**Background**

Biobanks and research laboratories freeze small liquid specimens, store them in nitrogen vapour and ship them. They need a sterile, single-use 1.0 mL screw cap cryogenic vial that stands by itself. Both people and machines open and close it. Volume is 5 million a year.

**Goals**

- Hold 1.0 mL, with marks every 0.1 mL from 0.5 mL, true to 3%. Closed volume is at least 1.35 mL, so that ice can expand.
- Mouth at least 8 mm clear. A pipette must reach the last drop.
- The specimen never meets the closure's thread.
- Stand closed and empty on a 10° slope.
- Open in at most 1.5 turns and 60 N mm, after closing at 80 N mm, the setting of existing cappers.
- Stay tight at a 95 kPa pressure difference, as air transport requires.
- Cost at most 0.30 US dollars, sterilised and bagged.

**Constraints**

- Racks and rotor adapters have round holes 12.7 mm across and 25 mm deep. Box cells are 13.8 mm clear on a 14.2 mm pitch, with the lid 50 mm above the floor.
- Locking racks have three ribs at 120°, made for openings 3.0 mm high, 4.1 mm wide at the foot and 1.9 mm at the top, with top corners rounded to 0.3 mm.
- Decapper bits need a six-lobed socket: 8.0 mm across, 6.5 mm between opposite lobes, lobes rounded to 2.4 mm diameter, at least 4 mm deep. Colour inserts clip into a 6.7 mm groove 1.0 mm below the top.
- Temperature from −196 °C to a 121 °C autoclave, with the cap loosened. Contact with water, DMSO, ethanol and dilute bleach.
- Spin at 17,530 × g in a 45° rotor with a 1.2 g specimen.
- Empty mass at most 2.7 g.
- Sterility assurance level of one in a million.

The designer's answer:

## What loads a 2.4 g vial

Three loads matter.

- **Spin.** The brief asks for 17,530 × g. The full vial weighs 2.4 + 1.2 = 3.6 g, so the force along it is 0.0036 × 9.81 × 17,530 × cos 45° = 438 N. All of it lands on the foot.
- **Pressure.** 95 kPa on a 9.0 mm bore lifts the cap with 0.095 × 63.6 = 6.0 N. Hoop stress in a 0.6 mm neck is only 0.095 × 4.5 / 0.6 = 0.7 MPa.
- **Torque.** 80 N mm passes from bit or fingers, through the thread and seal, to the rack's ribs.

Spin sizes the foot. The box cell and the thinnest walls size everything at the neck.

## Choices that set the layout

| Choice | Taken | Rejected, and why |
|---|---|---|
| Thread | Outside the neck | Inside the neck: specimen and pipette pass over it |
| Starts | Two, pitch 2 mm, lead 4 mm | One start at 2 mm pitch: 5.1 mm of engagement takes 2.55 turns |
| Seal | Soft layer fused to the cap | Loose O-ring: another piece to feed and fit 5 million times, and a gap that holds specimen |
| Floor | Cone inside a hollow skirt | Flat floor: 20 µL lies 0.3 mm deep, against 2.7 mm in the cone |
| Skirt | Hollow, one piece with the tube | Solid base: about 0.36 g more, which breaks the mass limit |

## Fitting two threads into 13 mm

The cap must drop into a 13.8 mm cell, so I hold it to 13.0 mm. From the bore outward, the diameters add up as follows: 9.0 bore, 1.2 for two neck walls, 1.0 for thread depth, 0.3 play and 1.2 for two sleeve walls. That makes 12.7 mm. Draft brings the sleeve to 12.8 mm near its lower end, and fine grip ribs take up nearly all the rest. A 9.0 mm bore is therefore the widest that leaves 0.6 mm in both neck and sleeve.

The thread is round and shallow. The neck runs from 10.2 to 11.2 mm and the cap from 10.5 to 11.5 mm, which leaves 0.35 mm of overlap a side. The lead angle is atan(4 / (π × 10.85)) = 6.7°. With friction of about 0.2 the friction angle is 11°, so the cap does not unwind by itself.

## Two seals and a stop

The plug enters first. Its 9.3 mm bead presses on the bore with 0.15 mm a side, 1.2 mm below the rim. The rim then sinks 0.2 mm into a 1.0 mm pad, a 20% squeeze. At that point the sleeve still stands 0.1 mm above the tube's shoulder. Over-tightening closes that gap and stops at 30%, so the pad always seats before the hard stop.

With friction of 0.2 on the thread and 0.9 on the pad, and the bead's drag left out, 80 N mm gives about 80 / (5.4 × tan 17.7° + 0.9 × 4.85) = 13 N on the rim. That is twice the pressure's lift, but it remains an estimate to be tested.

A hard boss fills the plug's middle. The soft layer is then only about 1 mm thick, and cap and tube shrink alike in the cold.

## A cone for the last drop, a skirt to stand on

The cone is 36° included, with a 0.75 mm wall and a 1.55 mm inner tip radius. Its outside clears the bench by 1.0 mm. Cone and tip hold 0.25 mL. Above them the bore's section is about 60 mm², so 0.1 mL takes 1.66 mm of height. The six marks run from 15.8 to 24.1 mm above the foot.

The skirt has three notches for the rack. Their flanks slope at 20°, so torque also tries to lift the vial: at 80 N mm, 80 / 5.2 × tan(20° − 11°) gives about 2.4 N. The hand or spindle must press down lightly.

## Materials and processes at 5 million a year

| Piece | Material | Process | What it asks of the shape |
|---|---|---|---|
| Tube | Medical polypropylene | Injection moulding | 0.5° draft in the bore, outside tapering to the foot, notches open downward |
| Cap | Medical polypropylene | Injection moulding, first shot on an unscrewing core | Ribs, crown and socket draw along the axis, all but the insert's groove |
| Seal | TPE, a medical grade that bonds to polypropylene | Injection moulding, second shot onto the cap | Feed through the cap, shut-off clear of the thread |

DMSO attacks polycarbonate. Ordinary polyethylene is close to melting at 121 °C, so a 0.6 mm sleeve could warp. Polypropylene stands both and is cheap, which the cost aim needs.

**Tube.** The core forms bore and rim, and two slides form the neck. A one-piece cavity forms the rest, so no parting line crosses the rim or barrel. The marks are grooves 0.07 mm deep. Once the core is drawn, the barrel can shrink away from the cavity by 6.1 × 1.6% = 0.10 mm a side, so they release without slides. The gate sits at the cone's tip, and its stub is cut back in a jig to stay off the bench. A valve-gated hot runner would save that step.

**Cap and seal.** The ribs keep the cap from turning while its core unscrews. A plain core then replaces it, passes inside the 10.5 mm thread crests and shuts on a 7° taper below the pad. TPE enters through a 1.6 mm hole in the boss. Its gate is therefore away from the specimen and both sealing faces.

There are no bought parts, only resin.

## From mould to bag

1. Mould the tube and cut its gate.
2. Mould the cap, change cores and mould the seal into it.
3. Hold the tube by its notches and screw on the closure with a torque-limited spindle.
4. Leak-test samples, bag, and sterilise by beta radiation.

## Check against the brief

- **Marks within 3%:** met at nominal size. All six lie within 0.3%. At the lowest mark 3% is 15 µL, or 0.25 mm of height; weighed fills of moulded vials must show that the moulding spread stays inside it.
- **Closed volume 1.35 mL:** met, 1.53 mL below the plug.
- **Mouth 8 mm:** met, 9.0 mm. The bore narrows to 8.6 mm where the cone begins.
- **Last drop:** the cone gathers it; recovery is to be tested.
- **Specimen clear of the thread:** met. Inside the closed vial it meets only bore and TPE.
- **10° slope:** met. The empty vial's centre of mass is about 23 mm up and the nearest tipping edge 5.2 mm out, which gives just over 12°.
- **1.5 turns:** met, 5.1 / 4 = 1.28 turns.
- **Opening at 60 N mm:** missed on paper. The friction assumed above gives 13 × (5.4 × tan 4.3° + 0.9 × 4.85) = 62 N mm right after closing, just over the limit, and the bead's drag adds to it. I count on the TPE relaxing under squeeze to bring it to about 45. For a vial reopened at once, the seal needs a lower-friction TPE before release: a pad friction of 0.3 would give 80 × (0.41 + 1.46) / (1.72 + 1.46) = 47 N mm, which leaves 13 for the bead's drag. Trials must confirm the total, and that the new grade neither weakens the bond to the cap nor sheds anything into the specimen. The model doesn't have that grade yet. At 80 N mm each socket lobe carries about 4 N.
- **95 kPa:** wall stress is low; tightness is to be tested, also after freezing. Once the TPE has relaxed to 45 N mm, at most 45 / 4.77 = 9.4 N is left on the rim, against the 6.0 N lift. The cap must be tightened before the TPE hardens.
- **Holes, cells and lid:** met. The barrel is 12.5 mm, the cap 13.0 mm and the height 41.5 mm. The cap's lower edge, at 27.9 mm, stays above a 25 mm hole.
- **Rack and insert:** rack met; the notches have the given sizes. So has the groove, but the insert's hold isn't shown. If it slips, the socket needs less draft, which deepens the groove.
- **Decapper bit:** met. The socket is 4.8 mm deep, and 0.5° of draft narrows it by 0.07 mm at 4 mm depth. With the given sizes at its mouth it would be too tight there, so the whole profile, lobes included, starts 0.035 mm larger a side and comes down to the given sizes at 4 mm. That leaves the insert's groove 0.07 mm deep, about a third shallower than under a mouth of the given sizes, so the insert's hold needs a trial.
- **Temperature and chemicals:** to be tested. Polypropylene is brittle in the cold, and ordinary TPE softens near 121 °C, so the seal's grade needs its own trial. There is no pressure relief, hence the loosened cap in the autoclave.
- **Spin:** to be tested. The feet bear on about 17 mm²: 26 MPa at 17,530 × g, against a yield of about 30 MPa. This is the weakest spot; if it yields, the skirt's wall must grow thicker at the foot. A swing-out rotor would need an adapter that supports the cone.
- **Mass 2.7 g:** met, 2.4 g.
- **Sterility:** to be tested by validation. Beta radiation embrittles ordinary polypropylene, so tube and cap need a radiation-stabilised grade, which the model doesn't name yet, and the cold trials need irradiated vials.
- **Cost 0.30 dollars:** not costed. Two moulded bodies, cheap resin, moulded marks and no loose seal serve it; cutting the gate works against it. Prices for moulding, bagging and irradiation must be added up before release.

Two moulding risks remain: the ring where cone and skirt meet is thicker than the walls around it and may sink, and the cap's 0.07 mm insert groove must spring off its core. A trial mould must settle both before the production moulds are cut.

design.py (build123d, millimetres) builds the pieces and their assembly, and ends with product, the parts list, where each made piece names the folder of its shop programs. Its other words: bodies: what moves as one, the first standing still; joins: how the copies of a body hold; joints: a tree, each at 0 in the pose drawn; holds_by: the pair that keeps a setting, or hand, or load; stops: copies that meet at the end of a range; order: each copy with the way it comes from, and how far; show: about six seconds of the product at work; comes_out: pulls right out; tube: a soft hose that may be pinched shut; in_place: wound, tied or threaded where it sits; yearly: how many are made in a year; spec: the ratings, loads, sizes and flows of such a product.

FILE: design.py
"""1.0 mL cryogenic vial: a self-standing tube with an outside thread, and a screw cap with a moulded-in seal."""
from math import cos, pi, radians, tan

from build123d import *


HEIGHT = 41.5
DRAFT = 0.5  # degrees
SLOPE = tan(radians(DRAFT))
EDGE_R, CORNER_R = 0.15, 0.3
LEAD_IN = 0.5  # depth of the bevels in the tube's mouth and the cap's socket

# The neck runs from 10.2 up to 11.2 and the cap from 10.5 up to 11.5; both are drawn plain at THREAD_D, between the two
BORE_D, NECK_WALL = 9.0, 0.6  # the widest bore that leaves this wall in both neck and sleeve
THREAD_DEPTH, THREAD_PLAY, THREAD_L = 0.5, 0.3, 5.4
PITCH, STARTS = 2, 2
LEAD = PITCH * STARTS
NECK_D = BORE_D + 2 * NECK_WALL
CREST_D = NECK_D + THREAD_PLAY
THREAD_D = NECK_D + 2 * THREAD_DEPTH + THREAD_PLAY / 2

# Tube, from its foot
RIM_Z, SHOULDER_Z = 34.9, 27.8  # the shoulder, 0.1 under the shut cap, limits the pad's squeeze to 30%
BARREL_D, BARREL_LOW_D = 12.5, 12.0  # cryovial, for holes of 12.7 to 13.8
SKIRT_Z, SKIRT_D, FOOT_D, SKIRT_DEPTH = 10.5, 11.85, 11.55, 9.0
SKIRT_WALL, CROTCH_R = 1.0, 0.2
MOUTH_D, RIM_H, RIM_R = 9.2, 1.3, 0.05  # plain end of the neck, as wide as the thread's root
CONE_ANGLE, TIP_Z, TIP_R = 18, 1.0, 2.3
CONE_WALL = 0.75
NOTCHES, NOTCH_H, NOTCH_W, NOTCH_TOP_W, NOTCH_ANGLE = 3, 3.0, 4.1, 1.9, 25
TICKS, TICK_Z, TICK_STEP = 6, 15.8, 1.66
TICK_ARC, TICK_DEPTH, TICK_R = 20, 0.07, 0.2  # shallower than the barrel shrinks, so that it leaves a one-piece cavity
THREAD_TOP = RIM_Z - RIM_H

# Cap, from its lower edge
CAP_H, CAP_D, BAND_H = 13.6, 13.0, 1.0  # enters the cells of an 81-place cryobox
SLEEVE_H, SLEEVE_D, CROWN_D = 9.2, 12.8, 11.9
RIBS, RIB_H, RIB_W, RIB_CREST, RIB_FADE = 140, 0.1, 0.25, 0.05, 0.8
BIT_DRAFT = 4 * SLOPE  # what draft takes a side by the bit's 4 mm depth; the socket's mouth is larger by as much
SOCKET_D, SOCKET_DEPTH = 8.0 + 2 * BIT_DRAFT, 4.8
LOBES, LOBE_D, LOBE_GAP = 6, 2.4 - 2 * BIT_DRAFT, 6.5 + 2 * BIT_DRAFT
SNAP_DOWN, SNAP_D, SNAP_R = 1.0, 6.7, 0.5
WELL_D, WELL_DEPTH, STEM_D = 4.8, 2.2, 1.6  # the well cores out the plug's boss; the seal is fed through its floor
GUIDE_H = 0.6  # plain mouth under the thread
CAP_Z = HEIGHT - CAP_H
FLOOR_Z = CAP_H - SOCKET_DEPTH
WELL_Z = FLOOR_Z - WELL_DEPTH

# Seal at its free size, from the cap's lower edge: a pad for the rim, and a plug whose bead presses below the lead-in
PAD_D, PAD_T, PAD_SUNK, SQUEEZE = 10.3, 1.0, 0.6, 0.2
PAD_BEVEL = 0.25  # lets the squeeze run out before the pad's fused edge
PLUG_H, BEAD_DOWN, PLUG_PRESS = 2.0, 1.0, 0.15
WAIST_D, PLUG_TIP_D = 8.7, 8.5  # the waist leaves room for what the rim displaces
BOSS_D, SKIN_T = 7.3, 0.8
PLUG_D = BORE_D + 2 * PLUG_PRESS
PAD_Z = RIM_Z - CAP_Z - SQUEEZE
CEILING_Z, LEDGE_Z, PLUG_Z = PAD_Z + PAD_T, PAD_Z - PAD_SUNK, PAD_Z - PLUG_H
BOSS_Z, PAD_EDGE_Z = PLUG_Z + SKIN_T, PAD_Z + SQUEEZE


def corners(sketch, *points):
    """The sketch's vertices that lie nearest to the points."""
    return [sketch.vertices().sort_by_distance(p)[0] for p in points]


def make_bore():
    """The sample's room: a round tip, a cone, the drafted bore and its lead-in."""
    cone = tan(radians(CONE_ANGLE))
    with BuildPart() as bore:
        with BuildSketch(Plane.XZ) as section:
            with BuildLine():
                tip = JernArc((0, TIP_Z + CONE_WALL), (1, 0), TIP_R - CONE_WALL, 90 - CONE_ANGLE)
                end, throat = tip @ 1, Vector(BORE_D / 2, RIM_Z - LEAD_IN)
                rise = (throat.X - (throat.Y - end.Y) * SLOPE - end.X) / (cone - SLOPE)
                knee = end + Vector(cone, 1) * rise
                Polyline(end, knee, throat, (MOUTH_D / 2, RIM_Z), (0, RIM_Z), tip @ 0)
            make_face()
            fillet(corners(section, knee, throat), TIP_R)
        revolve(axis=Axis.Z)
    return bore.part


def make_tube():
    with BuildPart() as tube:
        # Cone, skirt, barrel and neck
        with BuildSketch(Plane.XZ) as section:
            with BuildLine():
                tip = JernArc((0, TIP_Z), (1, 0), TIP_R, 90 - CONE_ANGLE)
                end = tip @ 1
                root = end + Vector(tan(radians(CONE_ANGLE)), 1) * (SKIRT_DEPTH - end.Y)
                heel = FOOT_D / 2 - SKIRT_WALL
                crotch = (heel - SKIRT_DEPTH * SLOPE, SKIRT_DEPTH)
                Polyline(end, root, crotch, (heel, 0), (FOOT_D / 2, 0), (SKIRT_D / 2, SKIRT_Z),
                         (BARREL_LOW_D / 2, SKIRT_Z), (BARREL_D / 2, SHOULDER_Z), (THREAD_D / 2, SHOULDER_Z),
                         (THREAD_D / 2, THREAD_TOP), (NECK_D / 2, THREAD_TOP + RIM_H / 4), (NECK_D / 2, RIM_Z),
                         (0, RIM_Z), tip @ 0)
            make_face()
            fillet(corners(section, root, crotch), CROTCH_R)
            fillet(corners(section, (NECK_D / 2, THREAD_TOP + RIM_H / 4)), CORNER_R)
            fillet(corners(section, (FOOT_D / 2, 0), (THREAD_D / 2, SHOULDER_Z)), EDGE_R)
        revolve(axis=Axis.Z)
        add(make_bore(), mode=Mode.SUBTRACT)
        fillet(tube.edges().group_by(Axis.Z)[-1], RIM_R)

        # Rack-locking notches through the skirt
        for n in range(NOTCHES):
            with BuildSketch(Plane.XZ.rotated((0, 0, NOTCH_ANGLE + n * 360 / NOTCHES)).offset(FOOT_D / 3)) as notch:
                Polygon((-NOTCH_W / 2, 0), (NOTCH_W / 2, 0), (NOTCH_TOP_W / 2, NOTCH_H), (-NOTCH_TOP_W / 2, NOTCH_H), align=None)
                fillet(notch.vertices().group_by(Axis.Y)[-1], CORNER_R)
            extrude(amount=FOOT_D / 3, mode=Mode.SUBTRACT)

        # Scale lines: shallow, round grooves in the front of the barrel
        taper = (BARREL_D - BARREL_LOW_D) / 2 / (SHOULDER_Z - SKIRT_Z)
        heights = [TICK_Z + n * TICK_STEP for n in range(TICKS)]
        with BuildSketch(Plane.XZ.rotated((0, 0, -90 - TICK_ARC / 2))):
            with Locations([(BARREL_LOW_D / 2 + (z - SKIRT_Z) * taper + TICK_R - TICK_DEPTH, z) for z in heights]):
                Circle(TICK_R)
        revolve(axis=Axis.Z, revolution_arc=TICK_ARC, mode=Mode.SUBTRACT)
    return tube.part


def seal_seat():
    """The line along which cap and seal are fused, from the back of the pad over the boss and up the stem."""
    return [(PAD_D / 2, CEILING_Z), (BOSS_D / 2 + EDGE_R, CEILING_Z), (BOSS_D / 2, BOSS_Z),
            (STEM_D / 2 + EDGE_R, BOSS_Z), (STEM_D / 2, WELL_Z)]


def make_cap():
    with BuildPart() as cap:
        # Band, sleeve, crown and plug boss; under the pad a taper, on which the seal's core shuts
        with BuildSketch(Plane.XZ) as section:
            shoulder = (SLEEVE_D / 2 - (SLEEVE_H - BAND_H) * SLOPE, SLEEVE_H)
            top = (CROWN_D / 2 - (CAP_H - SLEEVE_H) * SLOPE, CAP_H)
            well = (WELL_D / 2 - (CAP_H - WELL_Z) * SLOPE, WELL_Z)
            ledge = (THREAD_D / 2, LEDGE_Z)
            guide_r = CREST_D / 2 + THREAD_DEPTH
            Polygon((guide_r + EDGE_R / 2, 0), (CAP_D / 2, 0), (CAP_D / 2, BAND_H), (SLEEVE_D / 2, BAND_H), shoulder,
                    (CROWN_D / 2, SLEEVE_H), top, (WELL_D / 2, CAP_H), well, *seal_seat()[::-1], (PAD_D / 2, PAD_EDGE_Z),
                    (CREST_D / 2, LEDGE_Z), ledge, (THREAD_D / 2, GUIDE_H), (guide_r, GUIDE_H - EDGE_R), align=None)
            fillet(corners(section, shoulder, (CROWN_D / 2, SLEEVE_H), top, ledge), EDGE_R)
            fillet(corners(section, well, *seal_seat()[:-1]), CORNER_R)
        revolve(axis=Axis.Z)

        # Drive socket
        with BuildSketch(Plane.XY.offset(CAP_H)) as socket:
            Circle(SOCKET_D / 2)
            with PolarLocations((LOBE_GAP + LOBE_D) / 2, LOBES, 90):
                Circle(LOBE_D / 2, mode=Mode.SUBTRACT)
            fillet(socket.vertices(), CORNER_R)
        extrude(amount=-SOCKET_DEPTH, taper=DRAFT, mode=Mode.SUBTRACT)
        floor = cap.faces().filter_by(Plane.XY).filter_by_position(Axis.Z, FLOOR_Z - 0.1, FLOOR_Z + 0.1)[0]
        mouth = cap.faces().sort_by(Axis.Z)[-1].inner_wires()[0]
        fillet(floor.edges() + mouth.edges(), EDGE_R)

        # Lead-in on the lobes, and the colour insert's groove across them
        with BuildSketch(Plane.XZ):
            Polygon((0, CAP_H), (0, CAP_H - LEAD_IN - LOBE_GAP / 2), (LOBE_GAP / 2 + LEAD_IN, CAP_H), align=None)
            with Locations((SNAP_D / 2 - SNAP_R, CAP_H - SNAP_DOWN)):
                Circle(SNAP_R)
        revolve(axis=Axis.Z, mode=Mode.SUBTRACT)

        # Grip ribs, which run out into the sleeve under its shoulder
        with BuildPart(mode=Mode.PRIVATE) as rib:
            end = SLEEVE_H - 1.5 * EDGE_R
            for z, sunk in ((BAND_H, 0), (end - RIB_FADE, 0), (end, RIB_H)):
                with BuildSketch(Plane.XY.offset(z)):
                    with Locations((SLEEVE_D / 2 - (z - BAND_H) * SLOPE - sunk - 0.01, 0)):
                        Polygon((0, -RIB_W / 2), (RIB_H, -RIB_CREST / 2), (RIB_H, RIB_CREST / 2), (0, RIB_W / 2), align=None)
            loft(ruled=True)
        with PolarLocations(0, RIBS):
            add(rib.part)
    return cap.part


def make_seal():
    with BuildPart() as seal:
        with BuildSketch(Plane.XZ) as section:
            bead, waist = PAD_Z - BEAD_DOWN, PAD_Z - BEAD_DOWN / 3
            plug = [(PLUG_TIP_D / 2, PLUG_Z), (PLUG_D / 2, bead - EDGE_R), (PLUG_D / 2, bead + EDGE_R), (WAIST_D / 2, waist)]
            pad = [(WAIST_D / 2, PAD_Z), (PAD_D / 2 - PAD_BEVEL, PAD_Z), (PAD_D / 2, PAD_EDGE_Z)]
            Polygon((0, PLUG_Z), *plug, *pad, *seal_seat(), (STEM_D / 2 - EDGE_R, CEILING_Z), (0, CEILING_Z), align=None)
            fillet(corners(section, *plug, *seal_seat()[:-1]), CORNER_R)
        revolve(axis=Axis.Z)
    return seal.part


if __name__ == "__main__":
    assembly = Compound(children=[
        Location((0, 0, 0)) * make_tube(),  # Tube-1
        Location((0, 0, CAP_Z)) * make_cap(),  # Cap-1
        Location((0, 0, CAP_Z)) * make_seal(),  # Seal-1
    ])

THREAD = {"d": THREAD_D, "pitch": PITCH, "starts": STARTS, "form": "round", "depth": THREAD_DEPTH}
NECK_THREAD = {**THREAD, "male": True, "minor": NECK_D, "from": [0, 0, THREAD_TOP], "to": [0, 0, THREAD_TOP - THREAD_L]}
CAP_THREAD = {**THREAD, "male": False, "minor": CREST_D, "from": [0, 0, GUIDE_H], "to": [0, 0, LEDGE_Z]}

# Degrees of the cap from shut: the rim leaves the pad, the bead leaves the bore, the thread runs out, the neck is clear
RISES = (SQUEEZE, SQUEEZE + BEAD_DOWN + EDGE_R, THREAD_TOP - CAP_Z - GUIDE_H, RIM_Z - CAP_Z + 1)
PAD_FREE, PLUG_FREE, THREAD_OUT, NECK_CLEAR = (round(360 * rise / LEAD) for rise in RISES)
CLOSING, OPENING, WIPING, RUNNING = 80, 45, 28, 1  # N mm
CAP_WEIGHT = 0.008  # N
LIFTING = round(CAP_WEIGHT * LEAD / (2 * pi), 3)  # the same as a torque on the cap's joint, N mm
GRAMS, SAMPLE_GRAMS, RCF, ROTOR_ANGLE = 2.4, 1.2, 17530, 45
SPINNING = round((GRAMS + SAMPLE_GRAMS) * 9.81e-3 * RCF * cos(radians(ROTOR_ANGLE)))  # N along the vial, onto its feet
TURNING = {"joint": "cap", "grip": "Cap-1", "at": [CAP_D / 2, 0, CAP_Z + SLEEVE_H / 2], "hold": "Tube-1",
           "by": [["Seal-1", "Tube-1"], ["Cap-1", "Tube-1"]]}
CARRYING = {"mate": "cryovial hole", "grip": "Tube-1", "at": [BARREL_D / 2, 0, SHOULDER_Z - 4], "source": "worked"}

product = {
    "name": "1.0 mL screw cap cryogenic vial",
    "yearly": 5000000,
    "pieces": {
        # Natural PP, slightly milky
        "Tube": {"folder": "tube", "material": "PP medical", "finish": "clear", "threads": [NECK_THREAD]},
        "Cap": {"folder": "cap", "material": "PP medical", "finish": "white plastic", "threads": [CAP_THREAD]},
        # A medical grade that fuses to PP and bears the autoclave
        "Seal": {"folder": "seal", "material": "TPE", "finish": "white plastic"},
    },
    "bodies": {"tube": ["Tube-1"], "cap": ["Cap-1", "Seal-1"]},
    "joins": [["Seal-1", "Cap-1", "overmould"]],
    # Past THREAD_OUT the cap is off its thread and lifts straight away, without turning
    "joints": [{"name": "cap", "type": "screw", "on": "tube", "moves": "cap", "at": [0, 0, RIM_Z], "axis": [0, 0, 1],
                "pitch": LEAD, "range": [0, NECK_CLEAR], "comes_out": True, "holds_by": ["Seal-1", "Tube-1"]}],
    "stops": [{"joint": "cap", "at": 0, "between": ["Seal-1", "Tube-1"]}],
    # The seal is injected onto the cap as a second shot, and the closure is screwed on
    "order": [{"put": ["Tube-1"]},
              {"group": "closure", "steps": [{"put": ["Cap-1"]}, {"put": ["Seal-1"], "in_place": "poured"}]},
              {"put": ["@closure"], "from": [0, 0, 1], "travel": 10}],
    "show": [{"move": {"cap": PLUG_FREE}, "seconds": 1}, {"move": {"cap": NECK_CLEAR}, "seconds": 2},
             {"move": {"cap": PLUG_FREE}, "seconds": 2}, {"move": {"cap": 0}, "seconds": 1}],
    "spec": {
        "size": [CAP_D, CAP_D, HEIGHT], "grams": GRAMS,
        "mates": [["Tube-1", "cryovial"]],
        "wetted": ["Tube-1", "Seal-1"], "meets": ["water", "ethanol", "DMSO", "bleach", "autoclave"],
        # Stored in nitrogen vapour, not immersed; autoclaved with the cap loosened, which vents it; spun in an angle rotor
        "range_c": [-196, 121], "bar": 0.95, "rcf": RCF,
        "loads": [{"in": "Tube-1", "bar": 0.95}, {"joint": "cap", "newton_metres": CLOSING / 1000},
                  {"on": "Tube-1", "newtons": SPINNING, "way": [0, 0, -1], "at": [0, 0, SKIRT_Z]}],
        "flows": [{"of": "water", "bar": 0.95, "in": [0, 0, TICK_Z], "out": [BARREL_D / 2, 0, (SHOULDER_Z + CAP_Z) / 2],
                   "open": {"cap": NECK_CLEAR}, "shut": {"cap": 0}}],
        "acts": [
            {"act": "stand in rack", **CARRYING, "from": 20, "to": 0, "by": ["weight"], "curve": [[20, -0.02], [0, -0.02]]},
            {"act": "screw cap open", **TURNING, "from": 0, "to": THREAD_OUT, "source": "worked",
             "curve": [[0, 0], [2, OPENING], [PAD_FREE, WIPING], [PLUG_FREE, RUNNING], [THREAD_OUT, RUNNING]]},
            {"act": "lift cap off", **TURNING, "from": THREAD_OUT, "to": NECK_CLEAR, "by": ["weight"], "source": "worked",
             "curve": [[THREAD_OUT, LIFTING], [NECK_CLEAR, LIFTING]]},
            {"act": "set cap on", **TURNING, "from": NECK_CLEAR, "to": THREAD_OUT, "by": ["weight"], "source": "worked",
             "curve": [[NECK_CLEAR, -LIFTING], [THREAD_OUT, -LIFTING]]},
            {"act": "screw cap close", **TURNING, "from": THREAD_OUT, "to": 0, "source": "maker's closing torque; the rest worked",
             "curve": [[THREAD_OUT, RUNNING], [PLUG_FREE, RUNNING], [PAD_FREE, WIPING], [0, CLOSING]]},
            {"act": "tube from hole", **CARRYING, "from": 0, "to": 45, "by": ["weight"], "curve": [[0, 0.02], [45, 0.02]]},
        ],
    },
}
